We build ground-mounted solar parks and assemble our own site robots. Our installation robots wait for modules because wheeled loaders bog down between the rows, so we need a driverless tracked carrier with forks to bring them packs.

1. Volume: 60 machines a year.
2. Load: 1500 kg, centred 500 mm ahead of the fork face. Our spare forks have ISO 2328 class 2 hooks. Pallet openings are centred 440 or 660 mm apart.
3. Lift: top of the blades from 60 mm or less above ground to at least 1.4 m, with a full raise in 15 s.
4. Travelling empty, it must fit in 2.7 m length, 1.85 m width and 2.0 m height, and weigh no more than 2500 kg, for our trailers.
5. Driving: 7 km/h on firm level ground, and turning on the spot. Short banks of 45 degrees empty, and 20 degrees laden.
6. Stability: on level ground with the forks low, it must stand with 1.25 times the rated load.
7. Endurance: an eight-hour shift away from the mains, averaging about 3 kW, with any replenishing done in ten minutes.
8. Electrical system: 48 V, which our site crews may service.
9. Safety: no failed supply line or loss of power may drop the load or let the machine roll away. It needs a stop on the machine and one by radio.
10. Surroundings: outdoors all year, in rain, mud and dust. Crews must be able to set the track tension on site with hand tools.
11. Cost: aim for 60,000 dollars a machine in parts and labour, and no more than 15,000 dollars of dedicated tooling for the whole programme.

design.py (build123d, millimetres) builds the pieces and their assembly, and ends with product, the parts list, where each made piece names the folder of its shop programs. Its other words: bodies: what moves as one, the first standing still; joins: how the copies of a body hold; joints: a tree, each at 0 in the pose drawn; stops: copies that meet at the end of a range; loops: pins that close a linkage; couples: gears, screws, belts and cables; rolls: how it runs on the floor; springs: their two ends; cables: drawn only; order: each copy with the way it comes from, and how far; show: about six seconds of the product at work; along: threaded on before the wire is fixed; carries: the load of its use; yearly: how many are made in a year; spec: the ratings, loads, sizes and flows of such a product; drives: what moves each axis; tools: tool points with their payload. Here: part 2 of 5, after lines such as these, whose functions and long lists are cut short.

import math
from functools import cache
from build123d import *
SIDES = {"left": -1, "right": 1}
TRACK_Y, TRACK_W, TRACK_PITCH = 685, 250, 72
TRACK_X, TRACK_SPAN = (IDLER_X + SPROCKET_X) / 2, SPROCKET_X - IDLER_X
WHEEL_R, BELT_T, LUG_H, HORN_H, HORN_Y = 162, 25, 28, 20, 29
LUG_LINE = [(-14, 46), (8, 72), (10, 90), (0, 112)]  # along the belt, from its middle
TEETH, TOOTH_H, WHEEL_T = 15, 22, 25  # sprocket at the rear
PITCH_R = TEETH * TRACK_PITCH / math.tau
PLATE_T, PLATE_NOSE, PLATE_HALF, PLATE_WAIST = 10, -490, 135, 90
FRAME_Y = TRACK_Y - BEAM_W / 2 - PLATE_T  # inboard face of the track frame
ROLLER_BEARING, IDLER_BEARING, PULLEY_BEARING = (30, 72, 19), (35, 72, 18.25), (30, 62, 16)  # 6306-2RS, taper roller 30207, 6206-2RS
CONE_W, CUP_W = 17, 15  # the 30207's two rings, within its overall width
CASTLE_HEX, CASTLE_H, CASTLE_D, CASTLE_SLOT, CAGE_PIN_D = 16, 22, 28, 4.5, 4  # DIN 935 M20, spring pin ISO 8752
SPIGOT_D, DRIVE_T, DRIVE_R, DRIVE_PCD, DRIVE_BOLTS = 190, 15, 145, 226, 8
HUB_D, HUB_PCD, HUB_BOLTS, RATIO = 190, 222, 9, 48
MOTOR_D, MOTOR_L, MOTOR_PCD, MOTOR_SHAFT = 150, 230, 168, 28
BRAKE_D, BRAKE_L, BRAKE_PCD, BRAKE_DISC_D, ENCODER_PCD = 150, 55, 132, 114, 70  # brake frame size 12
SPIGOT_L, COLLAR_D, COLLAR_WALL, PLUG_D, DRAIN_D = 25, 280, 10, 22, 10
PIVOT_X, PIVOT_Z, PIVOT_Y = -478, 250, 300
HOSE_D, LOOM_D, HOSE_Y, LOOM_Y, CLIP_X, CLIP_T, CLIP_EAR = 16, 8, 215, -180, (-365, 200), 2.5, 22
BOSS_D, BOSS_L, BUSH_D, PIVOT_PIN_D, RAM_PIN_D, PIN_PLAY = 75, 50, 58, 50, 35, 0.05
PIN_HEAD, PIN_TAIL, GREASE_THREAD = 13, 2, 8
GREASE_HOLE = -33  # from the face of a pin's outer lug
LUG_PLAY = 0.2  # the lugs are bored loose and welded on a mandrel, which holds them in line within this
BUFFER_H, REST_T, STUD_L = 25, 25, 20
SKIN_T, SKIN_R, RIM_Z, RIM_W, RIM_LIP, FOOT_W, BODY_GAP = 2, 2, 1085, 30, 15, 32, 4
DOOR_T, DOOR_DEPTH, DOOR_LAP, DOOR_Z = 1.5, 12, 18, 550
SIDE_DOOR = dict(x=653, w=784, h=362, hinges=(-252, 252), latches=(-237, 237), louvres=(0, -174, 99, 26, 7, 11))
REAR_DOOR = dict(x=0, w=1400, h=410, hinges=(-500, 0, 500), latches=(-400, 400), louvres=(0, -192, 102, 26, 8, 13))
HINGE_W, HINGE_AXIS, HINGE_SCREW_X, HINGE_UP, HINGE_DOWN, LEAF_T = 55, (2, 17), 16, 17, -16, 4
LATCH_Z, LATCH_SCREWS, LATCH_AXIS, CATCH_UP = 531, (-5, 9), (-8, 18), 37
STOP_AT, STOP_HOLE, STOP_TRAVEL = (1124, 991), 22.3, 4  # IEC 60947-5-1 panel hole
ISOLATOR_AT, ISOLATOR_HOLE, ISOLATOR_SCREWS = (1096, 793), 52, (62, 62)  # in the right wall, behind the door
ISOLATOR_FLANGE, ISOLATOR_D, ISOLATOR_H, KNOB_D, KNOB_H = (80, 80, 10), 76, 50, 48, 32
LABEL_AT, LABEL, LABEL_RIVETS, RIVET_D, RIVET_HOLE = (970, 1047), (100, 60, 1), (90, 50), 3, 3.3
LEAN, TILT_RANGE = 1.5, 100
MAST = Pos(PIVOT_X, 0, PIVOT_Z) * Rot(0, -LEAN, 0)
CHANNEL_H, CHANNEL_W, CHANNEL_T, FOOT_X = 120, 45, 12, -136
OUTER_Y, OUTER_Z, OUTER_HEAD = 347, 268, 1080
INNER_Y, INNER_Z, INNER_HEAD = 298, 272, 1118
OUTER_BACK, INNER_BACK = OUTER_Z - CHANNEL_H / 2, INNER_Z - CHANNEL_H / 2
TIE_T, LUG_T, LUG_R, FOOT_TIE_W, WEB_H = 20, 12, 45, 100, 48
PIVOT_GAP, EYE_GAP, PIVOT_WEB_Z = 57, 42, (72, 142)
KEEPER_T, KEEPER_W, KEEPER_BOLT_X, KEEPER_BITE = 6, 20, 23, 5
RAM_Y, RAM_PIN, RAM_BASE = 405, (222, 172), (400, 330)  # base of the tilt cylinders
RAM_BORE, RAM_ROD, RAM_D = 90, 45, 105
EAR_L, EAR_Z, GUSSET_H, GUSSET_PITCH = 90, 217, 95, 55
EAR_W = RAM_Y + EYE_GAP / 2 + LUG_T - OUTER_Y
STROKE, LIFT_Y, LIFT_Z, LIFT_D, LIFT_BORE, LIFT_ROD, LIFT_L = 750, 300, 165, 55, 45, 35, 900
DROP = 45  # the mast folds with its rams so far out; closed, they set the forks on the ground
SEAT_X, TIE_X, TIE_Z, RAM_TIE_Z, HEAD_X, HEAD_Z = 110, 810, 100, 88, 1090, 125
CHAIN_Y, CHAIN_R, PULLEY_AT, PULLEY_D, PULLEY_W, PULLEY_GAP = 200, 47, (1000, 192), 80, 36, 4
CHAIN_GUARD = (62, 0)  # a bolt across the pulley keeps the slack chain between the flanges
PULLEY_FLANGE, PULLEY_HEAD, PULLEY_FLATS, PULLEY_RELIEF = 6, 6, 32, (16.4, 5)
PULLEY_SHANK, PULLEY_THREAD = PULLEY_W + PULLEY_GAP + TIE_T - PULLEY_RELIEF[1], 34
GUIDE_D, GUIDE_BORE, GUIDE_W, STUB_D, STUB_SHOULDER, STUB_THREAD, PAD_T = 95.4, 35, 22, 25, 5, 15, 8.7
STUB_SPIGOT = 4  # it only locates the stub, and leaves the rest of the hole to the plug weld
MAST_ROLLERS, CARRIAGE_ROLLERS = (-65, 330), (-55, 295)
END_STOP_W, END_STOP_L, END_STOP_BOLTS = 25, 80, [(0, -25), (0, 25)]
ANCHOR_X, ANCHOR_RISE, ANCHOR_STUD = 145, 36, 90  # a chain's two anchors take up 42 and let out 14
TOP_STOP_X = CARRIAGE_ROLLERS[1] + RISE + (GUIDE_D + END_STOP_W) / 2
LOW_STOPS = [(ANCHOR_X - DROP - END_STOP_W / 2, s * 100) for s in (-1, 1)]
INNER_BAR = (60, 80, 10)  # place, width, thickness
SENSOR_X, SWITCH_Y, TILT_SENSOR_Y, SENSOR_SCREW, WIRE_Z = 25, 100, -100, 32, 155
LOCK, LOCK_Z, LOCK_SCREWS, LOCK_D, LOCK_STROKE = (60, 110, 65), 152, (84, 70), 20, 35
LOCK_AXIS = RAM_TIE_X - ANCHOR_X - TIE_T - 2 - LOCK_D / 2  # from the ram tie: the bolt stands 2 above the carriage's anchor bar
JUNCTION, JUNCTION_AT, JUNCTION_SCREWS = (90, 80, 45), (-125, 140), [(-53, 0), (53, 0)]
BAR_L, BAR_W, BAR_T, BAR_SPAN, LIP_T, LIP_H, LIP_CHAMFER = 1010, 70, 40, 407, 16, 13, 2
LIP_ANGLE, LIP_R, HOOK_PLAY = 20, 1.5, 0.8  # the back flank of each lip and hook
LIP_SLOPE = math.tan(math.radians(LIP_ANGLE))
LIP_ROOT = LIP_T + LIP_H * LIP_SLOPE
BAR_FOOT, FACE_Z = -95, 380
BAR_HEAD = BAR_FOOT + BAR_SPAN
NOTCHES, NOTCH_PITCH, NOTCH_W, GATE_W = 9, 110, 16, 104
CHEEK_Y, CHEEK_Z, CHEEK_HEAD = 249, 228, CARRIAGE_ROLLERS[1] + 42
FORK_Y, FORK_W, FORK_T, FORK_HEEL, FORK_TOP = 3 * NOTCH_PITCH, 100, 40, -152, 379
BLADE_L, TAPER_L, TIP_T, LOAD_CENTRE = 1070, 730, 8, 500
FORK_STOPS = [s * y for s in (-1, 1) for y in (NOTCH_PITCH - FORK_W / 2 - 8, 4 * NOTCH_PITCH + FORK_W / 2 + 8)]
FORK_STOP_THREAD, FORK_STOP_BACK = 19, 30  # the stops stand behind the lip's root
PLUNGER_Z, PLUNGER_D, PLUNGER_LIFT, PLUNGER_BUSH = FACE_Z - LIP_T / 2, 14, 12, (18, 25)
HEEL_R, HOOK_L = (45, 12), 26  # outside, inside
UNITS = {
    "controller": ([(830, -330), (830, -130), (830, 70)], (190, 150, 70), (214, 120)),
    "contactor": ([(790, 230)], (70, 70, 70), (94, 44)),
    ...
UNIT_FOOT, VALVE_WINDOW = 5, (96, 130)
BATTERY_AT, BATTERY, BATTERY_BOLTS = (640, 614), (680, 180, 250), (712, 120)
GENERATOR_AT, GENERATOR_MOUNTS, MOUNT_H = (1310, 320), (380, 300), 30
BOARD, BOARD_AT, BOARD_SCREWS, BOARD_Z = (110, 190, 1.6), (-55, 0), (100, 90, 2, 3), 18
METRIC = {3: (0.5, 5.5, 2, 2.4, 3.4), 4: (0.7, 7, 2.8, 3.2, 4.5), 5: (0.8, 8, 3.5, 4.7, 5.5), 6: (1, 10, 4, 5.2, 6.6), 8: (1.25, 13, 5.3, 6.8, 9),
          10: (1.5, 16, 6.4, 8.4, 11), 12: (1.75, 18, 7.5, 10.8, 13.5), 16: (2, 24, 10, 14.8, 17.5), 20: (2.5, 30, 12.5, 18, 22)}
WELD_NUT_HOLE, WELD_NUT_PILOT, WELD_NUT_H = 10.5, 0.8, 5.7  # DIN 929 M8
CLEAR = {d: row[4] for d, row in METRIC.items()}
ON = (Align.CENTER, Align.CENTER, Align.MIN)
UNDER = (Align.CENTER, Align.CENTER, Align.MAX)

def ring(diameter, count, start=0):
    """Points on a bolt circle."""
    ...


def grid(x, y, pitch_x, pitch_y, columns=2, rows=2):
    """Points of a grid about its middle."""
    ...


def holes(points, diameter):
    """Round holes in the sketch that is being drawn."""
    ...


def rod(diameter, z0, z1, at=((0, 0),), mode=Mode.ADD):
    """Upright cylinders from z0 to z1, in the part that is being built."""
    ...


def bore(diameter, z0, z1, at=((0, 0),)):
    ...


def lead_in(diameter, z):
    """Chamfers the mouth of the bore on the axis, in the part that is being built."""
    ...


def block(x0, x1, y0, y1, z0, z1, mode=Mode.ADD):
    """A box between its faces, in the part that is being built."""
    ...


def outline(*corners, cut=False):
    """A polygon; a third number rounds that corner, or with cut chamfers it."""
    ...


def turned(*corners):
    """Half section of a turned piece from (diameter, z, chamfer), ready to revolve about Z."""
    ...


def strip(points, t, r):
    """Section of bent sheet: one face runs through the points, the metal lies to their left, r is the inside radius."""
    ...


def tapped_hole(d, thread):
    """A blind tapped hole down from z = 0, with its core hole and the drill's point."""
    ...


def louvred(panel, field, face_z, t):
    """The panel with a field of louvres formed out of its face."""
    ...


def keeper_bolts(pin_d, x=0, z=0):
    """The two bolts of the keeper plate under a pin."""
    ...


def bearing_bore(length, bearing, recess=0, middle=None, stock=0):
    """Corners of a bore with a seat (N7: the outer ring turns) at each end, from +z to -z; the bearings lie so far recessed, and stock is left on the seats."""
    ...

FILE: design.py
def door_pan(door):
    """A door before its louvres: a shallow pan that lies on the wall, about the middle of its top edge."""
    w, h, bend = door["w"], door["h"], 2 * DOOR_T
    with BuildPart() as p:
        extrude(Plane.XZ.offset(bend) * strip([(w / 2, 0), (w / 2, DOOR_DEPTH), (-w / 2, DOOR_DEPTH), (-w / 2, 0)], DOOR_T, DOOR_T), h - 2 * bend, dir=(0, -1, 0))
        extrude(Plane.YZ * strip([(0, 0), (0, DOOR_DEPTH), (-h, DOOR_DEPTH), (-h, 0)], DOOR_T, DOOR_T), w / 2 - bend, both=True)
        bore(CLEAR[5], 0, DOOR_DEPTH, [(x + s * HINGE_SCREW_X, HINGE_DOWN) for x in door["hinges"] for s in (-1, 1)])
        bore(CLEAR[4], 0, DOOR_DEPTH, [(x, LATCH_Z + CATCH_UP - DOOR_Z - h) for x in door["latches"]])
    return p.part


def make_side_door():
    return louvred(door_pan(SIDE_DOOR), SIDE_DOOR["louvres"], DOOR_DEPTH, DOOR_T)


def make_rear_door():
    return louvred(door_pan(REAR_DOOR), REAR_DOOR["louvres"], DOOR_DEPTH, DOOR_T)


def make_rating_plate():
    with BuildPart() as p:
        with BuildSketch():
            RectangleRounded(*LABEL[:2], 3)
            holes(grid(0, 0, *LABEL_RIVETS), RIVET_HOLE)
        extrude(amount=LABEL[2])
    return p.part


# ======== Mast

def channel():
    """Section of a mast rail: its back on the axis, its flanges toward +y."""
    h, w, t = CHANNEL_H / 2, CHANNEL_W, CHANNEL_T
    return outline((-h, 0), (h, 0), (h, w), (h - t, w), (h - t, t), (t - h, t), (t - h, w), (-h, w))


def make_outer_rail():
    with BuildPart() as p:
        extrude(Plane.YZ.offset(FOOT_X) * channel(), OUTER_HEAD - FOOT_X)
    return p.part


def make_right_inner_rail():
    """With holes for two roller stubs and the carriage's top stop."""
    with BuildPart() as p:
        extrude(Plane.YZ.offset(FOOT_X) * channel(), INNER_HEAD - FOOT_X)
        bore(STUB_D, 0, CHANNEL_T, [(x, OUTER_Z - INNER_Z) for x in MAST_ROLLERS])
        bore(10, 0, CHANNEL_T, [(TOP_STOP_X, y) for _, y in END_STOP_BOLTS])
    return p.part


def make_left_inner_rail():
    right = make_right_inner_rail()
    with BuildPart() as p:
        mirror(right, Plane.XZ)
    return p.part


def make_carriage_stop():
    """Meets a carriage roller across its tread at the top, and the anchor bar at the bottom."""
    with BuildPart() as p:
        Box(END_STOP_W, END_STOP_L, END_STOP_W, align=ON)
        bore(CLEAR[10], 0, END_STOP_W, END_STOP_BOLTS)
    return p.part


def make_foot_tie():
    """Joins the outer rails and carries the pivot plates, the inclination sensor and the mast-down switch."""
    with BuildPart() as p:
        Box(FOOT_TIE_W, 2 * OUTER_Y, TIE_T, align=ON)
        bore(12, 0, TIE_T, [(SENSOR_X, SWITCH_Y)])
        bore(6, 0, TIE_T, [(SENSOR_X, TILT_SENSOR_Y + s * SENSOR_SCREW) for s in (-1, 1)])
    return p.part


def make_foot_web():
    half = PIVOT_Y - PIVOT_GAP / 2 - LUG_T
    with BuildPart() as p:
        extrude(outline((-half, 0), (-half, -WEB_H), (half, -WEB_H), (half, 0)), TIE_T)
    return p.part


def make_pivot_plate():
    half, top = FOOT_TIE_W / 2, OUTER_BACK - TIE_T
    with BuildPart() as p:
        with BuildSketch():
            add(outline((-half, -half, 12), (half, -half, 12), (half, top), (-half, top)))
            holes([(0, 0)], PIVOT_PIN_D + LUG_PLAY)
            holes(keeper_bolts(PIVOT_PIN_D), 8)
        extrude(amount=LUG_T)
        lead_in(PIVOT_PIN_D + LUG_PLAY, LUG_T)
    return p.part


def make_pivot_web():
    """Joins a pair of pivot plates at the back, below the way of the cylinder bolt's socket"""
    with BuildPart() as p:
        Box(PIVOT_GAP, PIVOT_WEB_Z[1] - PIVOT_WEB_Z[0], LUG_T, align=ON)
    return p.part


def make_cylinder_seat():
    """About the lift cylinder's axis."""
    out, top = OUTER_Y - LIFT_Y, OUTER_BACK - LIFT_Z
    with BuildPart() as p:
        with BuildSketch():
            add(outline((-out, -35, 5), (out, -35, 5), (out, top), (-out, top)))
            holes([(0, 0)], CLEAR[16])
        extrude(amount=TIE_T)
    return p.part


def make_seat_gusset():
    """Ties the cylinder seat and the outer pivot plate to the rail."""
    with BuildPart() as p:
        extrude(outline((SEAT_X, OUTER_BACK), (FOOT_TIE_W / 2, OUTER_BACK), (FOOT_TIE_W / 2, PIVOT_WEB_Z[0]), (FOOT_TIE_W / 2 + 8, PIVOT_WEB_Z[0]), (SEAT_X, LIFT_Z - 30)), LUG_T)
    return p.part


def cross_tie(back):
    """A plate across the backs of the outer rails; the lift cylinders and the slack chains pass through it."""
    with BuildPart() as p:
        with BuildSketch():
            add(outline((-OUTER_Y, back), (OUTER_Y, back), (OUTER_Y, OUTER_BACK), (-OUTER_Y, OUTER_BACK)))
            holes([(s * LIFT_Y, LIFT_Z) for s in (-1, 1)], LIFT_D + 5)
            with Locations(*[(s * CHAIN_Y, OUTER_BACK) for s in (-1, 1)]):
                RectangleRounded(50, 80, 15, mode=Mode.SUBTRACT)
        extrude(amount=TIE_T)
    return p.part


def make_ram_tie():
    """Runs from one tilt bracket's inner lug to the other's, so that the rams don't twist the rails; it carries the carriage lock and the junction box"""
    tip, tie = RAM_Y - EYE_GAP / 2 - LUG_T, cross_tie(RAM_TIE_Z)
    with BuildPart() as p:
        add(tie)
        with BuildSketch():
            add(outline((OUTER_Y, RAM_TIE_Z), (tip, RAM_PIN[1] - LUG_R), (tip, EAR_Z), (OUTER_Y, EAR_Z)))
            with Locations((tip, RAM_PIN[1])):
                RectangleRounded(12, RAM_PIN_D + 5, 4, mode=Mode.SUBTRACT)  # for the tail of the pin
            mirror(about=Plane.YZ)
        extrude(amount=TIE_T)
        bore(8, 0, TIE_T, grid(0, LOCK_Z, *LOCK_SCREWS))
        bore(6, 0, TIE_T, [(JUNCTION_AT[0] + y, JUNCTION_AT[1]) for y, _ in JUNCTION_SCREWS])
    return p.part


def make_mast_tie():
    """Joins the outer rails, steadies both lift cylinders, and anchors the chains and the lift encoder."""
    tie = cross_tie(TIE_Z)
    with BuildPart() as p:
        add(tie)
        bore(CLEAR[16], 0, TIE_T, [(s * CHAIN_Y, PULLEY_AT[1] - CHAIN_R) for s in (-1, 1)])
        bore(6, 0, TIE_T, [(s * SENSOR_SCREW, WIRE_Z) for s in (-1, 1)])
    return p.part


def make_tie_web():
    """Stiffens the mast tie against the chains' pull"""
    with BuildPart() as p:
        extrude(outline((0, -OUTER_Y), (0, OUTER_Y), (-15, OUTER_Y), (-60, CHAIN_Y + 40, 20), (-60, -CHAIN_Y - 40, 20), (-15, -OUTER_Y)), LUG_T)
    return p.part


def make_head_plate():
    """Keeps the head of an outer rail from spreading; a post in line with the mast tie stands just above the rail."""
    top = OUTER_BACK + CHANNEL_H + 10
    with BuildPart() as p:
        extrude(outline((TIE_X, TIE_Z + 30), (TIE_X + 110, TIE_Z + 30, 10), (OUTER_HEAD, OUTER_BACK, 10), (OUTER_HEAD, top, 2), (OUTER_HEAD - 115, top, 2),
                        (OUTER_HEAD - 115, OUTER_Z, 20), (TIE_X + TIE_T, OUTER_Z, 20), (TIE_X + TIE_T, top, 2), (TIE_X, top, 2)), LUG_T)
    return p.part


def make_ear_plate():
    """Base of the tilt bracket on the side of an outer rail."""
    with BuildPart() as p:
        with BuildSketch():
            Rectangle(EAR_L, EAR_W)
        extrude(amount=LUG_T)
    return p.part


def make_ear_gusset():
    with BuildPart() as p:
        extrude(outline((0, 0), (EAR_W - 5, 0), (EAR_W - 5, 8), (8, GUSSET_H), (0, GUSSET_H)), PLATE_T)
    return p.part


def make_ear_lug():
    """Takes the rod eye of a tilt cylinder; about the pin."""
    top = EAR_Z - RAM_PIN[1]
    with BuildPart() as p:
        with BuildSketch():
            add(outline((-LUG_R, -LUG_R, LUG_R - 5), (LUG_R, -LUG_R, LUG_R - 5), (LUG_R, top), (-LUG_R, top)))
            holes([(0, 0)], RAM_PIN_D + LUG_PLAY)
            holes(keeper_bolts(RAM_PIN_D), 8)
        extrude(amount=LUG_T)
        lead_in(RAM_PIN_D + LUG_PLAY, LUG_T)
    return p.part


def pin(diameter, gap):
    """A greased pin (f7) with a slot for its keeper; z = 0 is the outer face of the outer lug."""
    d, end = diameter - PIN_PLAY, -gap - 2 * LUG_T - PIN_TAIL
    with BuildPart() as p:
        revolve(turned((0, end), (d, end, 1.5), (d, PIN_HEAD, 1), (6, PIN_HEAD), (6, PIN_HEAD - GREASE_THREAD), (5, PIN_HEAD - GREASE_THREAD), (5, GREASE_HOLE - 3), (0, GREASE_HOLE - 4)), Axis.Z)
        floor = KEEPER_BITE - diameter / 2
        extrude(Plane.YZ * outline((-d, -0.3), (floor, -0.3, 0.5), (floor, KEEPER_T + 0.3, 0.5), (-d, KEEPER_T + 0.3)), d, both=True, mode=Mode.SUBTRACT)
        with Locations((0, 0, GREASE_HOLE)):
            Cylinder(2, d, rotation=(90, 0, 0), align=ON, mode=Mode.SUBTRACT)
    return p.part


def make_pivot_pin():
    return pin(PIVOT_PIN_D, PIVOT_GAP)


def make_ram_pin():
    return pin(RAM_PIN_D, EYE_GAP)


def make_keeper():
    with BuildPart() as p:
        with BuildSketch():
            RectangleRounded(2 * KEEPER_BOLT_X + 24, KEEPER_W, 4)
            holes([(s * KEEPER_BOLT_X, 0) for s in (-1, 1)], CLEAR[8])
        extrude(amount=KEEPER_T)
    return p.part


def make_inner_bar():
    """Joins the feet of the inner rails, and carries the carriage's bottom stops."""
    with BuildPart() as p:
        Box(INNER_BAR[1], 2 * (INNER_Y - CHANNEL_W), INNER_BAR[2], align=ON)
        bore(10, 0, INNER_BAR[2], [(x - INNER_BAR[0], y + v) for x, y in LOW_STOPS for _, v in END_STOP_BOLTS])
    return p.part


def make_head_tie():
    """Joins the heads of the inner rails; both rams push on it, and its ends pass behind the outer rails."""
    half, step, low = OUTER_Y - CHANNEL_T, INNER_Y + 1, OUTER_BACK - 3
    with BuildPart() as p:
        with BuildSketch():
            add(outline((-half, HEAD_Z), (half, HEAD_Z), (half, low, 10), (step, low), (step, INNER_BACK), (-step, INNER_BACK), (-step, low), (-half, low, 10)))
            holes([(s * LIFT_Y, LIFT_Z) for s in (-1, 1)], CLEAR[16])
        extrude(amount=TIE_T)
    return p.part


def make_head_web():
    half = OUTER_Y - CHANNEL_T
    with BuildPart() as p:
        extrude(outline((TIE_T, -half), (TIE_T, half), (-30, half, 10), (-110, half - 80, 20), (-110, 80 - half, 20), (-30, -half, 10)), LUG_T)
    return p.part


def make_pulley_bracket():
    """About the pulley's axis."""
    head, back = HEAD_X - PULLEY_AT[0], HEAD_Z - PULLEY_AT[1]
    with BuildPart() as p:
        with BuildSketch():
            add(outline((-10, back), (head, back), (head, INNER_BACK - PULLEY_AT[1] - 5), (20, 34, 30), (-40, 34, 30), (-40, -25, 20)))
            holes([(0, 0)], PULLEY_BEARING[0])
            holes([CHAIN_GUARD], 8)
        extrude(amount=TIE_T)
        lead_in(PULLEY_BEARING[0], TIE_T)
    return p.part


def make_pulley():
    """Flanged for a BL534 leaf chain."""
    half = [(PULLEY_D + 20, PULLEY_W / 2, 1), (PULLEY_D + 20, PULLEY_W / 2 - PULLEY_FLANGE), (PULLEY_D, PULLEY_W / 2 - PULLEY_FLANGE)]
    with BuildPart() as p:
        revolve(turned(*[(c[0], -c[1], *c[2:]) for c in half], *half[::-1], *bearing_bore(PULLEY_W, PULLEY_BEARING)), Axis.Z)
    return p.part


def make_pulley_pin():
    """From its head at z = 0: bearing seat, relief and M20 thread."""
    d, end, (neck, width) = PULLEY_BEARING[0] - 0.02, PULLEY_SHANK + PULLEY_THREAD, PULLEY_RELIEF
    with BuildPart() as p:
        revolve(turned((0, -PULLEY_HEAD), (38, -PULLEY_HEAD), (38, 0), (d, 0), (d, PULLEY_SHANK, 1), (neck, PULLEY_SHANK), (neck, PULLEY_SHANK + width),
                       (20, PULLEY_SHANK + width), (20, end, 1.5), (0, end)), Axis.Z)
        for s in (-1, 1):
            block(-20, 20, s * PULLEY_FLATS / 2, s * 20, -PULLEY_HEAD, 0, Mode.SUBTRACT)
    return p.part


def make_pulley_spacer():
    """Bears on the inner race only."""
    inside, outside = PULLEY_BEARING[0] + 0.2, PULLEY_BEARING[0] + 8
    with BuildPart() as p:
        revolve(turned((inside, 0), (outside, 0), (outside, PULLEY_GAP, 0.3), (inside, PULLEY_GAP, 0.3)), Axis.Z)
    return p.part


def make_roller_stub():
    """Held on a rail or a carriage cheek by a 4 mm fillet round its shoulder and a plug weld that is dressed flush; z = 0 is its shoulder."""
    seat, end = GUIDE_BORE - 0.05, STUB_SHOULDER + GUIDE_W
    with BuildPart() as p:
        revolve(turned((0, -STUB_SPIGOT), (STUB_D - 0.2, -STUB_SPIGOT, 1), (STUB_D - 0.2, 0), (50, 0), (50, STUB_SHOULDER, 0.5), (seat, STUB_SHOULDER), (seat, end, 1), (0, end)), Axis.Z)
        with Locations((0, 0, end)):
            add(tapped_hole(8, STUB_THREAD), mode=Mode.SUBTRACT)
    return p.part


def make_side_pad():
    """Keeps a mast roller on its stub, and slides on the web of the rail."""
    with BuildPart() as p:
        revolve(turned((CLEAR[8], 0), (48, 0), (48, PAD_T, 1), (18, PAD_T), (18, PAD_T - 1), (CLEAR[8], PAD_T - 5.5)), Axis.Z)
    return p.part


# ======== Carriage and forks

def fork_bar():
    """A bar along X with its lip up and its face on y = 0; z = 0 is the edge of the lip."""
    with BuildPart() as p:
        extrude(Plane.YZ * outline((0, 0, LIP_CHAMFER), (0, -BAR_W), (BAR_T, -BAR_W), (BAR_T, -LIP_H), (LIP_ROOT, -LIP_H), (LIP_T, 0), cut=True), BAR_L / 2, both=True)
        fillet(p.edges().sort_by_distance((0, LIP_ROOT, -LIP_H))[0], LIP_R)
    return p.part


def make_upper_bar():
    """Notched for the fork plungers, and tapped for four stops."""
    with BuildPart() as p:
        add(fork_bar())
        with GridLocations(NOTCH_PITCH, 0, NOTCHES, 1):
            Box(NOTCH_W, 2 * BAR_T, LIP_H, align=UNDER, mode=Mode.SUBTRACT)
        with Locations(*[(x, FORK_STOP_BACK, -LIP_H) for x in FORK_STOPS]):
            add(tapped_hole(10, FORK_STOP_THREAD), mode=Mode.SUBTRACT)
    return p.part


def make_lower_bar():
    """With the gate at which a fork is unhooked."""
    with BuildPart() as p:
        add(fork_bar())
        Box(GATE_W, 2 * BAR_T, LIP_H, align=UNDER, mode=Mode.SUBTRACT)
    return p.part


def make_carriage_cheek():
    top = FACE_Z - BAR_T
    with BuildPart() as p:
        with BuildSketch():
            add(outline((BAR_FOOT, CHEEK_Z, 20), (CHEEK_HEAD, CHEEK_Z, 40), (CHEEK_HEAD, top - 30, 20), (BAR_HEAD - LIP_H, top), (BAR_FOOT + LIP_H, top), (BAR_FOOT, top - 20)))
            holes([(x, INNER_Z) for x in CARRIAGE_ROLLERS], STUB_D)
        extrude(amount=TIE_T)
    return p.part


def make_anchor_bar():
    """Joins the cheeks; the chains pull on it, and the carriage lock holds it down."""
    half, z, low = CHEEK_Y - TIE_T, PULLEY_AT[1] + CHAIN_R, INNER_BACK + INNER_BAR[2] + 1
    with BuildPart() as p:
        with BuildSketch():
            add(outline((-half, low, 6), (half, low, 6), (half, z + 50), (-half, z + 50)))
            holes([(s * CHAIN_Y, z) for s in (-1, 1)], CLEAR[16])
        extrude(amount=TIE_T)
    return p.part


def make_vehicle_board():
    """Controller for the valves, brakes and contactor, on the CAN bus"""
    with BuildPart() as p:
        with BuildSketch():
            Rectangle(*BOARD[:2])
            holes(grid(0, 0, *BOARD_SCREWS), 3.2)
        extrude(amount=BOARD[2])
    return p.part


# ======== Bought parts

SOCKET_D, SOCKET_L = 16, 12
POPPET_COIL, POPPET_HOSE, GAUGE_PORT = (65, 25), (32, 60), (28, 42)  # on a lift valve: reach, from the port's face

SOCKETS = {  # keyed, sealed connectors: place on the case, and the way they face
    "controller": {"bus": ((95, 45, 50), (1, 0, 0)), "encoder": ((95, 10, 30), (1, 0, 0)), "in": ((-75, -45, 70), (0, 0, 1)), "out": ((-75, 45, 70), (0, 0, 1)), "coil": ((-75, 0, 70), (0, 0, 1))},
    "contactor": {"coil": ((-35, 0, 40), (-1, 0, 0))},
    "converter": {"out": ((30, -80, 25), (0, -1, 0))},
    "valve": {"coils": ((40, 90, 56), (0, 1, 0))},
    "battery": {"in": ((250, -90, 40), (0, -1, 0)), "out": ((250, 90, 40), (0, 1, 0))},
    "generator": {"control": ((-80, -210, 180), (0, -1, 0))},
    "brake": {"coil": ((BRAKE_D / 2 - 1, 0, 38), (1, 0, 0))},
    "encoder": {"signal": ((0, 0, 38), (0, 0, 1))},
    "poppet": {"coil": ((POPPET_COIL[0], 0, POPPET_COIL[1]), (1, 0, 0))},
    "lock": {"coil": ((0, -32, LOCK[2]), (0, 0, 1))},
    "junction": {**{key: ((x, -JUNCTION[1] / 2, 25), (0, -1, 0)) for key, x in (("left", 33), ("loom", 11), ("encoder", -11), ("right", -33))},
                 **{key: ((x, y, JUNCTION[2]), (0, 0, 1)) for key, x, y in (("tilt", -25, 28), ("lock", -25, -20), ("switch", 25, -20), ("left load", 25, 28), ("right load", 0, 4))}},
}


def sockets(name):
    """A unit's connectors, in the part that is being built."""
    for place, facing in SOCKETS.get(name, {}).values():
        with Locations(Plane(place, z_dir=facing)):
            Cylinder(SOCKET_D / 2, SOCKET_L, align=ON)


@cache
def make_hex_bolt(d, length):
    with BuildPart() as p:
        with BuildSketch():
            RegularPolygon(METRIC[d][1] / 2, 6, major_radius=False)
        extrude(amount=METRIC[d][2])
        rod(d, -length, 0)
    return p.part


@cache
def make_cap_screw(d, length):
    head = {3: 5.5, 4: 7, 5: 8.5, 6: 10, 8: 13, 10: 16, 12: 18}[d]
    with BuildPart() as p:
        rod(head, 0, d)
        rod(d, -length, 0)
        with BuildSketch(Plane.XY.offset(d)):
            RegularPolygon(0.4 * d, 6, major_radius=False)
        extrude(amount=-0.55 * d, mode=Mode.SUBTRACT)
    return p.part


@cache
def make_button_screw(d, length):
    with BuildPart() as p:
        revolve(turned((0, -length), (d, -length), (d, 0), (1.9 * d, 0), (1.8 * d, 0.2 * d), (0.8 * d, 0.55 * d), (0, 0.55 * d)), Axis.Z)
    return p.part


def make_rivet():
    """As set, through the rating plate and the wall."""
    grip, head = LABEL[2] + SKIN_T, [(5.2, 0), (4.4, 1), (2.4, 1.6), (0, 1.8)]
    with BuildPart() as p:
        revolve(turned(*[(d, -grip - z) for d, z in head[::-1]], (RIVET_D, -grip), (RIVET_D, 0), *head), Axis.Z)
    return p.part


def make_pad_screw():
    with BuildPart() as p:
        revolve(turned((0, -20), (8, -20), (8, -4.96), (17.92, 0), (0, 0)), Axis.Z)
    return p.part


@cache
def make_nut(d, thin=False):
    with BuildPart() as p:
        with BuildSketch():
            RegularPolygon(METRIC[d][1] / 2, 6, major_radius=False)
            holes([(0, 0)], d)
        extrude(amount=d / 2 if thin else METRIC[d][3])
    return p.part


def make_lock_nut(d):
    """With a nylon insert."""
    height = METRIC[d][3]
    with BuildPart() as p:
        add(make_nut(d))
        revolve(turned((d, height), (1.4 * d, height), (1.2 * d, height + 0.3 * d), (d, height + 0.3 * d)), Axis.Z)
    return p.part


def make_weld_nut():
    with BuildPart() as p:
        with BuildSketch():
            RegularPolygon(7, 6, major_radius=False)
        extrude(amount=WELD_NUT_H)
        rod(WELD_NUT_HOLE - 0.1, -WELD_NUT_PILOT, 0)
        bore(8, -WELD_NUT_PILOT, WELD_NUT_H)
    return p.part


@cache
def make_ring(inside, outside, width):
    """A washer, or one race of a bearing."""
    with BuildPart() as p:
        rod(outside, 0, width)
        bore(inside, 0, width)
    return p.part


def races(bearing):
    inside, outside, width = bearing
    wall = round(0.16 * (outside - inside), 1)
    return make_ring(inside, inside + 2 * wall, width), make_ring(inside + 2 * wall + 0.1, outside, width)


def taper_races():
    """Cone with its rollers, and cup, of the idler's bearing; z = 0 is the cup's back face."""
    inside, outside, width = IDLER_BEARING
    front, track = width - CONE_W, lambda z: 58 + z / 2
    with BuildPart() as cone:
        revolve(turned((inside, front), (track(front) - 0.1, front), (track(CUP_W) - 0.1, CUP_W), (52, CUP_W), (52, width), (inside, width)), Axis.Z)
    with BuildPart() as cup:
        revolve(turned((track(0), 0), (outside, 0), (outside, CUP_W), (track(CUP_W), CUP_W)), Axis.Z)
    return cone.part, cup.part


def make_seal(size):
    """Radial shaft seal, open toward the bearing at z = 0."""
    inside, outside, width = size
    with BuildPart() as p:
        add(make_ring(inside, outside, width))
        revolve(turned((inside + 8, 0), (outside - 6, 0), (outside - 6, width - 2), (inside + 8, width - 2)), Axis.Z, mode=Mode.SUBTRACT)
    return p.part


def make_castle_nut():
    with BuildPart() as p:
        with BuildSketch():
            RegularPolygon(METRIC[20][1] / 2, 6, major_radius=False)
        extrude(amount=CASTLE_HEX)
        rod(CASTLE_D, CASTLE_HEX, CASTLE_H)
        bore(20, 0, CASTLE_H)
        with Locations(*[Pos(0, 0, CASTLE_HEX) * Rot(0, 0, a) for a in (0, 60, 120)]):
            Box(CASTLE_SLOT, 2 * CASTLE_D, CASTLE_H, align=ON, mode=Mode.SUBTRACT)
    return p.part


def make_grease_nipple():
    with BuildPart() as p:
        revolve(turned((0, -5), (6, -5), (6, 0), (8, 0), (8, 4), (4.5, 4), (4.5, 6), (6.5, 7.5), (4, 10), (0, 10)), Axis.Z)
    return p.part


def track_stations(offset):
    """Places along the pitch line from the rear apex, y outward, and whether each lies on a wheel."""
    half, arc = TRACK_SPAN / 2, math.pi * PITCH_R
    lap, stations = TRACK_SPAN + arc, []
    for k in range(round(2 * lap / TRACK_PITCH)):
        turn, s = divmod((k + offset) * TRACK_PITCH + arc / 2, lap)
        place = Pos(half, 0) * Rot(0, 0, math.degrees(s / PITCH_R) - 180) if s <= arc else Pos(half - (s - arc), 0)
        stations.append((Rot(0, 0, 180 * turn) * place, s <= arc))
    return stations


def tread_block(sections):
    """A block on the belt, lofted between (height, corners)."""
    with BuildPart() as p:
        for y, corners in sections:
            with BuildSketch(Plane.XZ.offset(-y)):
                Polygon(*corners, align=None)
        loft(ruled=True)
    return p.part


def make_track():
    """Rubber belt with sprocket windows, two rows of guide horns, and staggered C-shaped lugs beside a middle row of blocks; z runs across it."""
    back, crown = WHEEL_R + BELT_T, WHEEL_R + BELT_T + LUG_H
    band = lambda line, w: [(x + w, z) for x, z in line] + [(x - w, z) for x, z in line[::-1]]
    lug = tread_block([(back - 7, band([(-18, 40), *LUG_LINE[1:-1], (-2, TRACK_W / 2 - 1)], 17)), (crown, band(LUG_LINE, 11))])
    middle = tread_block([(back - 7, band([(0, -32), (0, 32)], 17)), (crown, band([(0, -26), (0, 26)], 11))])
    horn = tread_block([(WHEEL_R + 3, band([(0, HORN_Y - 11), (0, HORN_Y + 11)], 19)), (WHEEL_R - HORN_H, band([(0, HORN_Y - 7), (0, HORN_Y + 7)], 10))])
    with BuildPart() as p:
        with BuildSketch():
            SlotCenterToCenter(TRACK_SPAN, 2 * back)
            SlotCenterToCenter(TRACK_SPAN, 2 * WHEEL_R, mode=Mode.SUBTRACT)
        extrude(amount=TRACK_W / 2, both=True)
        with Locations(*[place * Pos(0, WHEEL_R + 9) for place, _ in track_stations(0)]):
            Box(42, 28, 32, mode=Mode.SUBTRACT)
    blocks, rim = [], Cylinder(crown, 2 * TRACK_W)
    for shape, offset in ((lug, 0.45), (lug.mirror(Plane.XY), 0.95), (middle, 0.5), (horn, 0.5), (horn.mirror(Plane.XY), 0.5)):
        rounded = shape & rim
        blocks += [place * (rounded if bent else shape) for place, bent in track_stations(offset)]
    return p.part + blocks


HUB_FLANGE = TRACK_Y - WHEEL_T / 2 - FRAME_Y  # from the reducer's mounting face to the sprocket


def make_reducer_spindle():
    """Fixed part of the final drive; z = 0 is its mounting face, z points outboard."""
    with BuildPart() as p:
        revolve(turned((50, -SPIGOT_L), (SPIGOT_D - 0.05, -SPIGOT_L, 1), (SPIGOT_D - 0.05, 0), (256, 0), (256, 20), (130, 20), (130, 90), (44.1, 90), (44.1, 30), (50, 30)), Axis.Z)
        bore(110, -SPIGOT_L, 4 - SPIGOT_L)
        bore(12, 0, 20, ring(DRIVE_PCD, DRIVE_BOLTS, 22.5))
        bore(8, -SPIGOT_L, 20 - SPIGOT_L, ring(MOTOR_PCD, 4, 45))
    return p.part


def make_reducer_hub():
    with BuildPart() as p:
        revolve(turned((130.1, 20.1), (HUB_D, 20.1), (HUB_D, HUB_FLANGE - 20), (250, HUB_FLANGE - 20), (250, HUB_FLANGE), (HUB_D - 0.05, HUB_FLANGE),
                       (HUB_D - 0.05, 160, 6), (0, 160), (0, 130.1), (45, 130.1), (45, 90.1), (130.1, 90.1)), Axis.Z)
        rod(70, 160, 166)  # turned over, this cap pushes the sun out of mesh for towing
        bore(12, HUB_FLANGE - 20, HUB_FLANGE, ring(HUB_PCD, HUB_BOLTS))
    return p.part


def make_reducer_sun():
    """Input shaft, with a keyed bore for the motor."""
    with BuildPart() as p:
        rod(44, -20, 130)
        bore(MOTOR_SHAFT, -20, 30)
        block(0, MOTOR_SHAFT / 2 + 3.3, -4, 4, -20, 30, Mode.SUBTRACT)
    return p.part


MOTOR_PLUG = (92, MOTOR_L - 35)  # from the axis, from the flange


def make_motor_stator():
    """Finned case with a spigot and a terminal box; z = 0 is its flange."""
    with BuildPart() as p:
        rod(SPIGOT_D - 2, -12, 0)
        rod(109.95, 0, 3.5)
        rod(MOTOR_D, -MOTOR_L, -12)
        with Locations(*[(0, 0, -z) for z in range(50, 200, 20)]):
            Cylinder(MOTOR_D / 2, 10, mode=Mode.SUBTRACT)
        rod(MOTOR_D - 16, -MOTOR_L + 10, -20)
        block(-MOTOR_PLUG[0], -60, -18, 18, -MOTOR_PLUG[1] - 22, -MOTOR_PLUG[1] + 22)
        bore(80.8, 25 - MOTOR_L, -25)
        bore(30.1, -MOTOR_L, 3.5)
        bore(CLEAR[8], -12, 0, ring(MOTOR_PCD, 4, 45))
        bore(6, -MOTOR_L, 15 - MOTOR_L, ring(BRAKE_PCD, 3))
    return p.part


def make_motor_rotor():
    """Keyed for the reducer at one end and for the brake at the other; the encoder sits on its tail."""
    with BuildPart() as p:
        rod(80, 25.1 - MOTOR_L, -25.1)
        rod(30, -MOTOR_L, 5)
        rod(MOTOR_SHAFT, 5, 53)
        block(0, MOTOR_SHAFT / 2 + 3, -4, 4, 8, 50)
        rod(20, -MOTOR_L - 25, -MOTOR_L)
        block(0, 12.5, -3, 3, -MOTOR_L - 22, -MOTOR_L - 2)
        rod(12, -MOTOR_L - BRAKE_L - 30, -MOTOR_L - 25)
    return p.part


def make_brake_magnet():
    """z = 0 lies on the motor's tail, z points away from it."""
    with BuildPart() as p:
        rod(BRAKE_D, 0, BRAKE_L)
        bore(BRAKE_DISC_D + 2, 4, 20.2)
        bore(40, 0, BRAKE_L)
        bore(CLEAR[6], 0, BRAKE_L, ring(BRAKE_PCD, 3))
        bore(4, BRAKE_L - 10, BRAKE_L, ring(ENCODER_PCD, 2))
        sockets("brake")
    return p.part


def make_brake_disc():
    with BuildPart() as p:
        rod(BRAKE_DISC_D, 4.1, 20.1)
        rod(39.9, 0, 24)
        bore(20, 0, 24)
        block(0, 12.8, -3, 3, 0, 24, Mode.SUBTRACT)
    return p.part


def make_encoder():
    """Bearingless: it reads the end of the motor's shaft."""
    with BuildPart() as p:
        rod(ENCODER_PCD + 12, 0, 3)
        rod(56, 0, 38)
        bore(13, 0, 31)
        bore(CLEAR[4], 0, 3, ring(ENCODER_PCD, 2))
        sockets("encoder")
    return p.part


def on_mast(x, y, z):
    """A point of the mast's frame in the robot's."""
    return tuple((MAST * Pos(x, y, z)).position)


def ram_length(lean):
    """Pin to pin, with the mast so many degrees above flat."""
    pin = (Pos(PIVOT_X, 0, PIVOT_Z) * Rot(0, -lean, 0) * Pos(RAM_PIN[0], 0, RAM_PIN[1])).position
    return (pin - Vector(RAM_BASE[0], 0, RAM_BASE[1])).length


RAM_CLOSED, RAM_OPEN, RAM_NOW = ram_length(0), ram_length(TILT_RANGE), ram_length(LEAN)
RAM_CAP, PISTON_L, EYE_R, EYE_W, EYE_L, BALL_D, BALL_W = 75, 50, 41, 25, 58, 42, 35
RAM_GLAND = RAM_CAP + PISTON_L + RAM_OPEN - RAM_CLOSED
BLOCK_TOP, BLOCK_W, BLOCK_SPAN, CARTRIDGE_Y = 85, 72, (60, 170), 21  # the counterbalance block on the barrel
BLOCK_PORTS = [(BLOCK_TOP, y, BLOCK_SPAN[1] - 30) for y in (-17, 17)]
ROD_PORT, ELBOW = (RAM_D / 2 + 2, RAM_GLAND - 25), (21, 60)  # place on the barrel; rise and reach of a hose elbow
TRANSFER_D, TRANSFER_BORE, TRANSFER_RISE, TRANSFER_SOCKET, PORT_ELBOW_L = 12, 8, 16, 8, 32  # steel tube EN 10305-4, 12 x 2
ROD_PORT_THREAD, UNION_AF = 8, 22
TRANSFER_X = ROD_PORT[0] + TRANSFER_RISE
TRANSFER_SPAN = (BLOCK_SPAN[1] - TRANSFER_SOCKET, ROD_PORT[1] - PORT_ELBOW_L + TRANSFER_SOCKET)


def make_ram_eye():
    """With a spherical plain bearing 35, which takes up the weldments' offset; its ball is drawn as one with it"""
    with BuildPart() as p:
        Cylinder(EYE_R, EYE_W, rotation=(90, 0, 0))
        Box(36, EYE_W, EYE_L, align=ON)
        Cylinder(BALL_D / 2, BALL_W, rotation=(90, 0, 0))
        Cylinder(RAM_PIN_D / 2, BALL_W, rotation=(90, 0, 0), mode=Mode.SUBTRACT)
    return p.part


def make_tilt_barrel():
    """From the base pin along z. The block with both counterbalance valves is welded on over the base port; both hoses end on it, and the rod port is piped to it."""
    with BuildPart() as p:
        add(make_ram_eye())
        rod(RAM_D, RAM_CAP - 20, RAM_GLAND + 45)
        block(RAM_D / 2 - 16, BLOCK_TOP, -BLOCK_W / 2, BLOCK_W / 2, *BLOCK_SPAN)
        with BuildSketch(Plane.XY.offset(BLOCK_SPAN[1])):  # the valves' cartridges
            with Locations(*[(TRANSFER_X, s * CARTRIDGE_Y) for s in (-1, 1)]):
                RegularPolygon(9.5, 6, major_radius=False)
        extrude(amount=25)
        block(RAM_D / 2 - 6, ROD_PORT[0], -14, 14, ROD_PORT[1] - 15, ROD_PORT[1] + 15)
        with Locations(*BLOCK_PORTS):
            Cylinder(8, 10, rotation=(0, 90, 0), align=UNDER, mode=Mode.SUBTRACT)
        with Locations((ROD_PORT[0], 0, ROD_PORT[1])):
            Cylinder(8, ROD_PORT_THREAD, rotation=(0, 90, 0), align=UNDER, mode=Mode.SUBTRACT)
        bore(TRANSFER_D, TRANSFER_SPAN[0], BLOCK_SPAN[1], [(TRANSFER_X, 0)])
        bore(RAM_BORE, RAM_CAP, RAM_GLAND)
        bore(RAM_ROD + 0.1, RAM_GLAND, RAM_GLAND + 45)
    return p.part


def make_port_elbow():
    """Screwed into the rod port; toward +x its union nut and cutting ring (ISO 8434-1, L12) take the transfer tube. z = 0 is the port's face."""
    collar, nut = 3, PORT_ELBOW_L - TRANSFER_SOCKET - 4
    bend = TRANSFER_RISE - collar
    with BuildPart() as p:
        rod(16, -ROD_PORT_THREAD, 0)
        rod(UNION_AF, 0, collar)
        bore(TRANSFER_BORE, -ROD_PORT_THREAD, collar)
        with BuildSketch(Plane.XY.offset(collar)):
            Circle(TRANSFER_D / 2)
            holes([(0, 0)], TRANSFER_BORE)
        revolve(axis=Axis((bend, 0, collar), (0, 1, 0)), revolution_arc=90)
        with BuildSketch(Plane.YZ.offset(nut)):
            with Locations((0, TRANSFER_RISE)):
                RegularPolygon(UNION_AF / 2, 6, major_radius=False)
        extrude(amount=PORT_ELBOW_L - nut)
        for d, start, mode in ((TRANSFER_D, bend, Mode.ADD), (TRANSFER_BORE, bend, Mode.SUBTRACT), (TRANSFER_D, PORT_ELBOW_L - TRANSFER_SOCKET, Mode.SUBTRACT)):
            with Locations((start, 0, TRANSFER_RISE)):
                Cylinder(d / 2, PORT_ELBOW_L - start, rotation=(0, 90, 0), align=ON, mode=mode)
    return p.part


def make_transfer_tube():
    """Welded into the block: no hose lies between the rod chamber and its valve."""
    with BuildPart() as p:
        rod(TRANSFER_D, *TRANSFER_SPAN)
        bore(TRANSFER_BORE, *TRANSFER_SPAN)
    return p.part


def make_hose_elbow():
    """Swivel elbow with its union nut and crimped ferrule, toward +x; z = 0 is the port's face."""
    rise, reach = ELBOW
    with BuildPart() as p:
        rod(16, -9, 0)
        with BuildSketch():
            RegularPolygon(10, 6, major_radius=False)
        extrude(amount=8)
        with BuildSketch(Plane.XY.offset(8)):
            Circle(6.5)
        revolve(axis=Axis((rise - 8, 0, 8), (0, 1, 0)), revolution_arc=90)
        for d, start in ((13, rise - 8), (20, reach - 32)):
            with Locations((start, 0, rise)):
                Cylinder(d / 2, reach - start, rotation=(0, 90, 0), align=ON)
        with BuildSketch(Plane.YZ.offset(rise - 6)):
            with Locations((0, rise)):
                RegularPolygon(9.5, 6, major_radius=False)
        extrude(amount=11)
    return p.part


def make_tilt_rod():
    """From its eye along z; z = 0 is the rod pin."""
    with BuildPart() as p:
        rod(RAM_ROD, EYE_L, RAM_CLOSED - RAM_CAP)
        rod(RAM_BORE - 0.1, RAM_CLOSED - RAM_CAP - PISTON_L, RAM_CLOSED - RAM_CAP)
    return p.part


LIFT_CAP, LIFT_PISTON, LIFT_CLOSED = 55, 40, HEAD_X - DROP - SEAT_X - TIE_T
LIFT_PORT, PORT_THREAD = (25, 45), 12  # from the axis, from the foot


def make_lift_barrel():
    """Its port is sunk flush, so that the barrel passes through the ties."""
    with BuildPart() as p:
        rod(LIFT_D, 0, LIFT_L)
        rod(LIFT_D + 7, LIFT_L - 40, LIFT_L)
        bore(LIFT_BORE, LIFT_CAP, LIFT_CAP + LIFT_PISTON + STROKE)
        bore(LIFT_ROD + 0.1, LIFT_CAP, LIFT_L)
        bore(16, 0, 25)
        bore(6, LIFT_PORT[1] - 3, LIFT_CAP)
        with Locations(Pos(LIFT_PORT[0], 0, LIFT_PORT[1]) * Rot(0, 90, 0)):
            Cylinder(12, 5, align=ON, mode=Mode.SUBTRACT)
            Cylinder(8, PORT_THREAD + 2, align=UNDER, mode=Mode.SUBTRACT)
            Cylinder(3, LIFT_PORT[0], align=UNDER, mode=Mode.SUBTRACT)
    return p.part


def make_lift_rod():
    with BuildPart() as p:
        rod(LIFT_BORE - 0.1, LIFT_CAP, LIFT_CAP + LIFT_PISTON)
        rod(LIFT_ROD, LIFT_CAP, LIFT_CLOSED)
        bore(16, LIFT_CLOSED - 25, LIFT_CLOSED)
    return p.part


def make_lift_valve():
    """On its banjo bolt in the ram's port: oil goes in freely, and comes out only while the coil is fed; z = 0 is the port's face.
    A gauge port on each side is always open to the ram, past the poppet."""
    with BuildPart() as p:
        rod(16, -PORT_THREAD, 0)
        rod(22, 0, 5)
        block(-20, 20, -20, 20, 5, 80)
        with BuildSketch(Plane.XY.offset(80)):
            RegularPolygon(11, 6, major_radius=False)
        extrude(amount=8)
        for d, (reach, z) in ((34, POPPET_COIL), (22, POPPET_HOSE)):
            with Locations((0, 0, z)):
                Cylinder(d / 2, reach, rotation=(0, 90, 0), align=ON)
        sockets("poppet")
        reach, z = GAUGE_PORT
        with Locations((0, 0, z)):
            Cylinder(12, 2 * reach, rotation=(90, 0, 0))
            Cylinder(2, 2 * reach, rotation=(90, 0, 0), mode=Mode.SUBTRACT)
        with Locations(*[Plane((0, s * reach, z), z_dir=(0, s, 0)) for s in (-1, 1)]):
            Cylinder(7, PORT_THREAD + 2, align=UNDER, mode=Mode.SUBTRACT)
        bore(6, -PORT_THREAD, z + 3)
    return p.part


def make_gauge_plug():
    with BuildPart() as p:
        rod(14, -PORT_THREAD, 0)
        rod(19, 0, 3)
        with BuildSketch(Plane.XY.offset(3)):
            RegularPolygon(3, 6, major_radius=False)
        extrude(amount=-7, mode=Mode.SUBTRACT)
    return p.part


LOCK_TIP, LOCK_COLLAR = LOCK[1] / 2 + LOCK_STROKE + 1, (26, -10, -5)  # diameter, from, to


def along_bolt(diameter, start, end, mode=Mode.ADD):
    """A cylinder on the lock bolt's axis, in the part that is being built."""
    with Locations((0, (start + end) / 2, LOCK_AXIS)):
        Cylinder(diameter / 2, end - start, rotation=(90, 0, 0), mode=mode)


def make_lock_body():
    """A spring shoots the bolt and the coil draws it; z = 0 lies on the ram tie."""
    with BuildPart() as p:
        feet(LOCK[1], LOCK_SCREWS, CLEAR[8])
        Box(*LOCK, align=ON)
        sockets("lock")
        along_bolt(LOCK_D + 0.1, LOCK_COLLAR[1], LOCK[1] / 2, Mode.SUBTRACT)
        along_bolt(LOCK_COLLAR[0] + 0.1, LOCK_COLLAR[1] - LOCK_STROKE, LOCK_COLLAR[2], Mode.SUBTRACT)
    return p.part


def make_lock_bolt():
    with BuildPart() as p:
        along_bolt(LOCK_D, LOCK_COLLAR[1], LOCK_TIP)
        along_bolt(*LOCK_COLLAR)
        chamfer(p.edges().sort_by(Axis.Y)[-1], 2)
    return p.part


def make_junction_box():
    with BuildPart() as p:
        Box(2 * JUNCTION_SCREWS[1][0] + 14, 20, UNIT_FOOT, align=ON)
        Box(*JUNCTION, align=ON)
        sockets("junction")
        bore(CLEAR[6], 0, UNIT_FOOT, JUNCTION_SCREWS)
    return p.part


def make_chain_anchor():
    """Slotted head for the leaf chain on z > 0, M16 stud below."""
    with BuildPart() as p:
        block(-10, 10, -12, 12, 0, 40)
        block(-10, 10, -7, 7, 18, 40, Mode.SUBTRACT)
        with Locations((0, 0, 30)):
            Cylinder(3, 26, rotation=(90, 0, 0))
        rod(16, -ANCHOR_STUD, 0)
    return p.part


def make_fork():
    """A stock forged fork arm, upset at the heel, with its two hooks welded on; it comes with the locking pin in its upper hook."""
    top, face, tip = FORK_HEEL + FORK_T, FACE_Z + FORK_T, FACE_Z + FORK_T + BLADE_L
    rest, claw, back, roof = FACE_Z + 0.2, FACE_Z - LIP_T - HOOK_PLAY, FACE_Z - BAR_T + 3, BAR_HEAD + 0.1
    low, high, root = BAR_FOOT - 2, BAR_HEAD - LIP_H + 3, FACE_Z + 10
    with BuildPart() as p:
        extrude(outline((FORK_HEEL, rest, HEEL_R[0]), (FORK_TOP, rest), (FORK_TOP, face, 4), (top, face, HEEL_R[1]), (top, tip, 3), (top - TIP_T, tip, 3), (FORK_HEEL, tip - TAPER_L)), FORK_W)
        extrude(outline((low - HOOK_L, root), (low - HOOK_L, back, 8), (low + LIP_H, back), (low + LIP_H, claw - LIP_H * LIP_SLOPE), (low, claw, 1), (low, root)), FORK_W)
        extrude(outline((roof, root), (roof, claw, 1), (high, claw - (roof - high) * LIP_SLOPE), (high, back), (FORK_TOP - 18, back, 5), (FORK_TOP, back + 16, 5), (FORK_TOP, root)), FORK_W)
        for start, end in ((low - HOOK_L, low), (roof, FORK_TOP)):  # the weld beads
            with Locations(*[((start + end) / 2, rest, z) for z in (4, FORK_W - 4)]):
                Cylinder(5.5, end - start - 2, rotation=(0, 90, 0))
        with Locations(Pos(FORK_TOP, PLUNGER_Z, FORK_W / 2) * Rot(0, 90, 0)):
            Cylinder(PLUNGER_D / 2 + 0.1, FORK_TOP - BAR_HEAD, align=UNDER, mode=Mode.SUBTRACT)
            Cylinder(PLUNGER_BUSH[0] / 2, PLUNGER_BUSH[1], align=UNDER, mode=Mode.SUBTRACT)
    return p.part


def make_plunger_body():
    """Guides the locking pin's stem, and backs its spring."""
    with BuildPart() as p:
        rod(PLUNGER_BUSH[0] + 4, 0, 5)
        rod(PLUNGER_BUSH[0], -PLUNGER_BUSH[1], 0)
        bore(8.1, -PLUNGER_BUSH[1], 5)
    return p.part


def make_plunger_pin():
    shoulder = -PLUNGER_BUSH[1] - PLUNGER_LIFT
    with BuildPart() as p:
        rod(PLUNGER_D, BAR_HEAD - 10 - FORK_TOP, shoulder)
        rod(8, shoulder, 5)
        rod(22, 5, 12)
        chamfer(p.edges().sort_by(Axis.Z)[0], 1)
    return p.part


def make_rubber_buffer():
    with BuildPart() as p:
        revolve(turned((0, -STUD_L), (8, -STUD_L), (8, 0), (40, 0), (40, BUFFER_H, 2), (0, BUFFER_H)), Axis.Z)
    return p.part


def make_engine_mount():
    with BuildPart() as p:
        rod(40, 0, MOUNT_H)
        rod(8, -STUD_L, MOUNT_H + STUD_L)
    return p.part


def make_clip(d):
    """Rubber-lined P-clip round a hose or loom along x, its ear toward +y."""
    with BuildPart() as p:
        block(-7.5, 7.5, 0, CLIP_EAR + 8, 0, CLIP_T)
        with Locations((0, 0, d / 2 + CLIP_T)):
            Cylinder(d / 2 + CLIP_T - 0.1, 15, rotation=(0, 90, 0))
            Cylinder(d / 2, 15, rotation=(0, 90, 0), mode=Mode.SUBTRACT)
        bore(CLEAR[6], 0, CLIP_T, [(0, CLIP_EAR)])
    return p.part


def make_proximity_switch():
    with BuildPart() as p:
        rod(12, -55, 0)
    return p.part


def make_sensor(height):
    """A sensor's case with two screw ears."""
    with BuildPart() as p:
        block(-20, 20, -SENSOR_SCREW - 8, SENSOR_SCREW + 8, 0, UNIT_FOOT)
        block(-22, 22, -24, 24, 0, height)
        bore(CLEAR[6], 0, UNIT_FOOT, [(0, s * SENSOR_SCREW) for s in (-1, 1)])
    return p.part


def make_hinge_leaf():
    """Fixed half of a cranked hinge, about the top edge of the door on the wall's face."""
    y, z = HINGE_AXIS
    with BuildPart() as p:
        extrude(outline((-HINGE_W / 2, y + 6), (HINGE_W / 2, y + 6), (HINGE_W / 2, y + 24, 4), (-HINGE_W / 2, y + 24, 4)), LEAF_T)
        block(-HINGE_W / 2, HINGE_W / 2, y + 6, y + 9, 0, z - 1)
        for s in (-1, 1):
            block(s * 10, s * HINGE_W / 2, y, y + 7, z - 4, z - 1)
        with Locations((0, y, z)):
            Cylinder(4.5, HINGE_W, rotation=(0, 90, 0))
            Cylinder(4.6, 20, rotation=(0, 90, 0), mode=Mode.SUBTRACT)
            Cylinder(2.5, HINGE_W, rotation=(0, 90, 0))
        with Locations(*[(s * HINGE_W / 2, y, z) for s in (-1, 1)]):
            Cylinder(3.5, 4, rotation=(0, 90, 0))  # head and nut of the screw that sets its friction
        bore(CLEAR[5], 0, 20, [(s * HINGE_SCREW_X, HINGE_UP) for s in (-1, 1)])
    return p.part


def make_hinge_flap():
    y, z = HINGE_AXIS
    with BuildPart() as p:
        extrude(Pos(0, 0, DOOR_DEPTH) * outline((-HINGE_W / 2, y - 27, 4), (HINGE_W / 2, y - 27, 4), (HINGE_W / 2, y - 5), (-HINGE_W / 2, y - 5)), LEAF_T)
        block(-9.9, 9.9, y - 6, y, z - 4, z - 1)
        with Locations((0, y, z)):
            Cylinder(4.5, 19.8, rotation=(0, 90, 0))
            Cylinder(2.55, 20, rotation=(0, 90, 0), mode=Mode.SUBTRACT)
        bore(CLEAR[5], 0, 20, [(s * HINGE_SCREW_X, HINGE_DOWN) for s in (-1, 1)])
    return p.part


def make_latch_base():
    """Base and closed lever of a toggle latch."""
    with BuildPart() as p:
        extrude(Plane.YZ * outline((-12, 0), (15, 0), (15, 14), (8, 22), (-16, 22), (-28, 12), (-28, 9), (-12, 12)), 7, both=True)
        with Locations((0, *LATCH_AXIS)):
            Cylinder(1.3, 14, rotation=(0, 90, 0), mode=Mode.SUBTRACT)
        bore(4, 0, 9, [(0, y) for y in LATCH_SCREWS])
    return p.part


def make_latch_bail():
    y, z = LATCH_AXIS
    with BuildPart() as p:
        for s in (-1, 1):
            block(s * 7.1, s * 9.6, y - 1.5, CATCH_UP + 1.5, z - 1.25, z + 1.25)
        block(-9.6, 9.6, CATCH_UP - 1, CATCH_UP + 1.5, z - 1.25, z + 1.25)
        with Locations((0, y, z)):
            Cylinder(1.25, 16, rotation=(0, 90, 0))
    return p.part


def make_latch_catch():
    with BuildPart() as p:
        block(-7, 7, -9, 7, 0, LATCH_AXIS[1] - 1.25 - DOOR_DEPTH)
        block(-5, 5, -9, -4, 0, 10)
        bore(4, 0, LATCH_AXIS[1] - 1.25 - DOOR_DEPTH)
    return p.part


def make_stop_collar():
    """Bezel and M22 barrel of the emergency stop; z = 0 is the wall's face."""
    with BuildPart() as p:
        revolve(turned((0, -16), (22, -16), (22, 0), (30, 0), (30, 7, 1), (18.1, 7), (18.1, -STOP_TRAVEL), (0, -STOP_TRAVEL)), Axis.Z)
    return p.part


def make_stop_mushroom():
    with BuildPart() as p:
        revolve(turned((0, 0), (18, 0), (18, 12), (28, 12), (28, 16), (39, 18), (39, 25, 2), (20, 27), (0, 27)), Axis.Z)
    return p.part


def make_stop_contacts():
    """Ring nut with two normally closed contact blocks."""
    with BuildPart() as p:
        rod(32, 0, 16)
        block(-15, 15, -20, 20, 16, 50)
        bore(22, 0, 16)
    return p.part


def feet(length, pitch, clearance):
    """The foot plate of a unit with its four holes, in the part that is being built."""
    Box(pitch[0] + 2 * clearance + 4, length, UNIT_FOOT, align=ON)
    bore(clearance, 0, UNIT_FOOT, grid(0, 0, *pitch))


TERMINAL_D, TERMINAL_H, PHASE_AT, PHASE_D, PHASE_H = 22, 16, (65, -40), 32, 28
TERMINALS = {"controller": [(-40, 0), (10, 0)], "contactor": [(0, -20), (0, 20)], "fuse": [(0, -40), (0, 40)], "branch": [(0, -28), (0, 28)], "isolator": [(0, 25), (0, -25)],
             "converter": [(-25, 28), (-25, -60)], "battery": [(BATTERY[0] / 2 - 40, 0), (BATTERY[0] / 2 - 140, 0)]}  # plus and minus, or out and in


def make_electric_unit(name):
    """A sealed case on its foot plate, with its terminals on top."""
    _, (length, width, height), pitch = UNITS[name]
    with BuildPart() as p:
        feet(width, pitch, CLEAR[6])
        with BuildSketch():
            RectangleRounded(length, width, 8)
        extrude(amount=height)
        rod(TERMINAL_D, height, height + TERMINAL_H, TERMINALS[name])
        sockets(name)
        if name == "controller":
            rod(PHASE_D, height, height + PHASE_H, [PHASE_AT])
    return p.part


KNOB_Z, ISOLATOR_CAM = -SKIN_T - 3, (32, 12, 20)  # the knob's foot; diameter, from, to of the cam that limits it to a quarter turn


def make_isolator():
    """Behind the wall, with its studs at the back; z = 0 is the wall's inner face."""
    d, start, end = ISOLATOR_CAM
    with BuildPart() as p:
        with BuildSketch():
            RectangleRounded(*ISOLATOR_FLANGE[:2], 8)
        extrude(amount=ISOLATOR_FLANGE[2])
        rod(ISOLATOR_HOLE - 0.4, KNOB_Z, 0)
        rod(ISOLATOR_D, 0, ISOLATOR_H)
        rod(TERMINAL_D, ISOLATOR_H, ISOLATOR_H + TERMINAL_H, TERMINALS["isolator"])
        bore(5, 0, ISOLATOR_FLANGE[2], grid(0, 0, *ISOLATOR_SCREWS))
        bore(16.1, KNOB_Z, end + 0.1)
        revolve(turned((0, start - 0.1), (d + 0.2, start - 0.1), (d + 0.2, end + 0.1), (0, end + 0.1)), Axis.Z, 180, mode=Mode.SUBTRACT)
    return p.part


def make_isolator_handle():
    d, start, end = ISOLATOR_CAM
    with BuildPart() as p:
        with BuildSketch(Plane.XY.offset(KNOB_Z - 0.1)):
            SlotOverall(KNOB_D - 2, 14, rotation=90)
        extrude(amount=-KNOB_H)
        rod(KNOB_D, KNOB_Z - 6, KNOB_Z - 0.1)
        rod(16, KNOB_Z - 1, end)
        revolve(turned((0, start), (d, start), (d, end), (0, end)), Axis.Z, 90)
    return p.part


BOOT_D, BOOT_H, BOOT_BORE, POWER_D, GENSET_D = 30, 20, TERMINAL_D - 0.8, 14, 10


def make_boot(sides, top=False):
    """Rubber boot, stretched over a terminal and its lugs, with a way for a cable on so many sides, or on top."""
    with BuildPart() as p:
        revolve(turned((BOOT_BORE, 0), (BOOT_D, 0), (BOOT_D, BOOT_H, 3), (0, BOOT_H), (0, TERMINAL_H), (BOOT_BORE, TERMINAL_H)), Axis.Z)
        for turn in (90, -90)[:sides]:
            with Locations((0, 0, TERMINAL_H / 2)):
                Cylinder(POWER_D / 2, BOOT_D, rotation=(0, turn, 0), align=ON, mode=Mode.SUBTRACT)
        if top:
            bore(GENSET_D, 0, BOOT_H)
    return p.part


LOAD_SENSOR_H = 50
SUPPLY_PORTS, PUMP_PORTS, PUMP_BLOCK = [(35, -65), (-35, 65)], [(-20, -45), (-20, 45)], 190  # pressure, return
WORK_PORTS = {(name, s): (s * 25, y) for name, y in (("rod", -45), ("base", 0), ("lift", 45)) for s in SIDES.values()}


def make_valve_bank():
    """Inlet section and two proportional sections, each with two coils; supply ports on top, a pair of G3/8 ports for each function below."""
    _, (length, width, height), pitch = UNITS["valve"]
    with BuildPart() as p:
        feet(width, pitch, CLEAR[6])
        Box(length, width, height, align=ON)
        rod(TERMINAL_D, height, height + TERMINAL_H, SUPPLY_PORTS)
        rod(TERMINAL_D, -TERMINAL_H, 0, WORK_PORTS.values())
        sockets("valve")
        with Locations((0, -10, 55), (0, 40, 55)):
            Cylinder(19, length + 70, rotation=(0, 90, 0))
    return p.part


def make_load_sensor():
    """Weighs the load by the pressure that is shut in a lift ram."""
    with BuildPart() as p:
        with BuildSketch():
            RegularPolygon(11, 6, major_radius=False)
        extrude(amount=8)
        rod(14, -PORT_THREAD, 0)
        rod(19, 0, LOAD_SENSOR_H - SOCKET_L)
        rod(SOCKET_D, 0, LOAD_SENSOR_H)
    return p.part
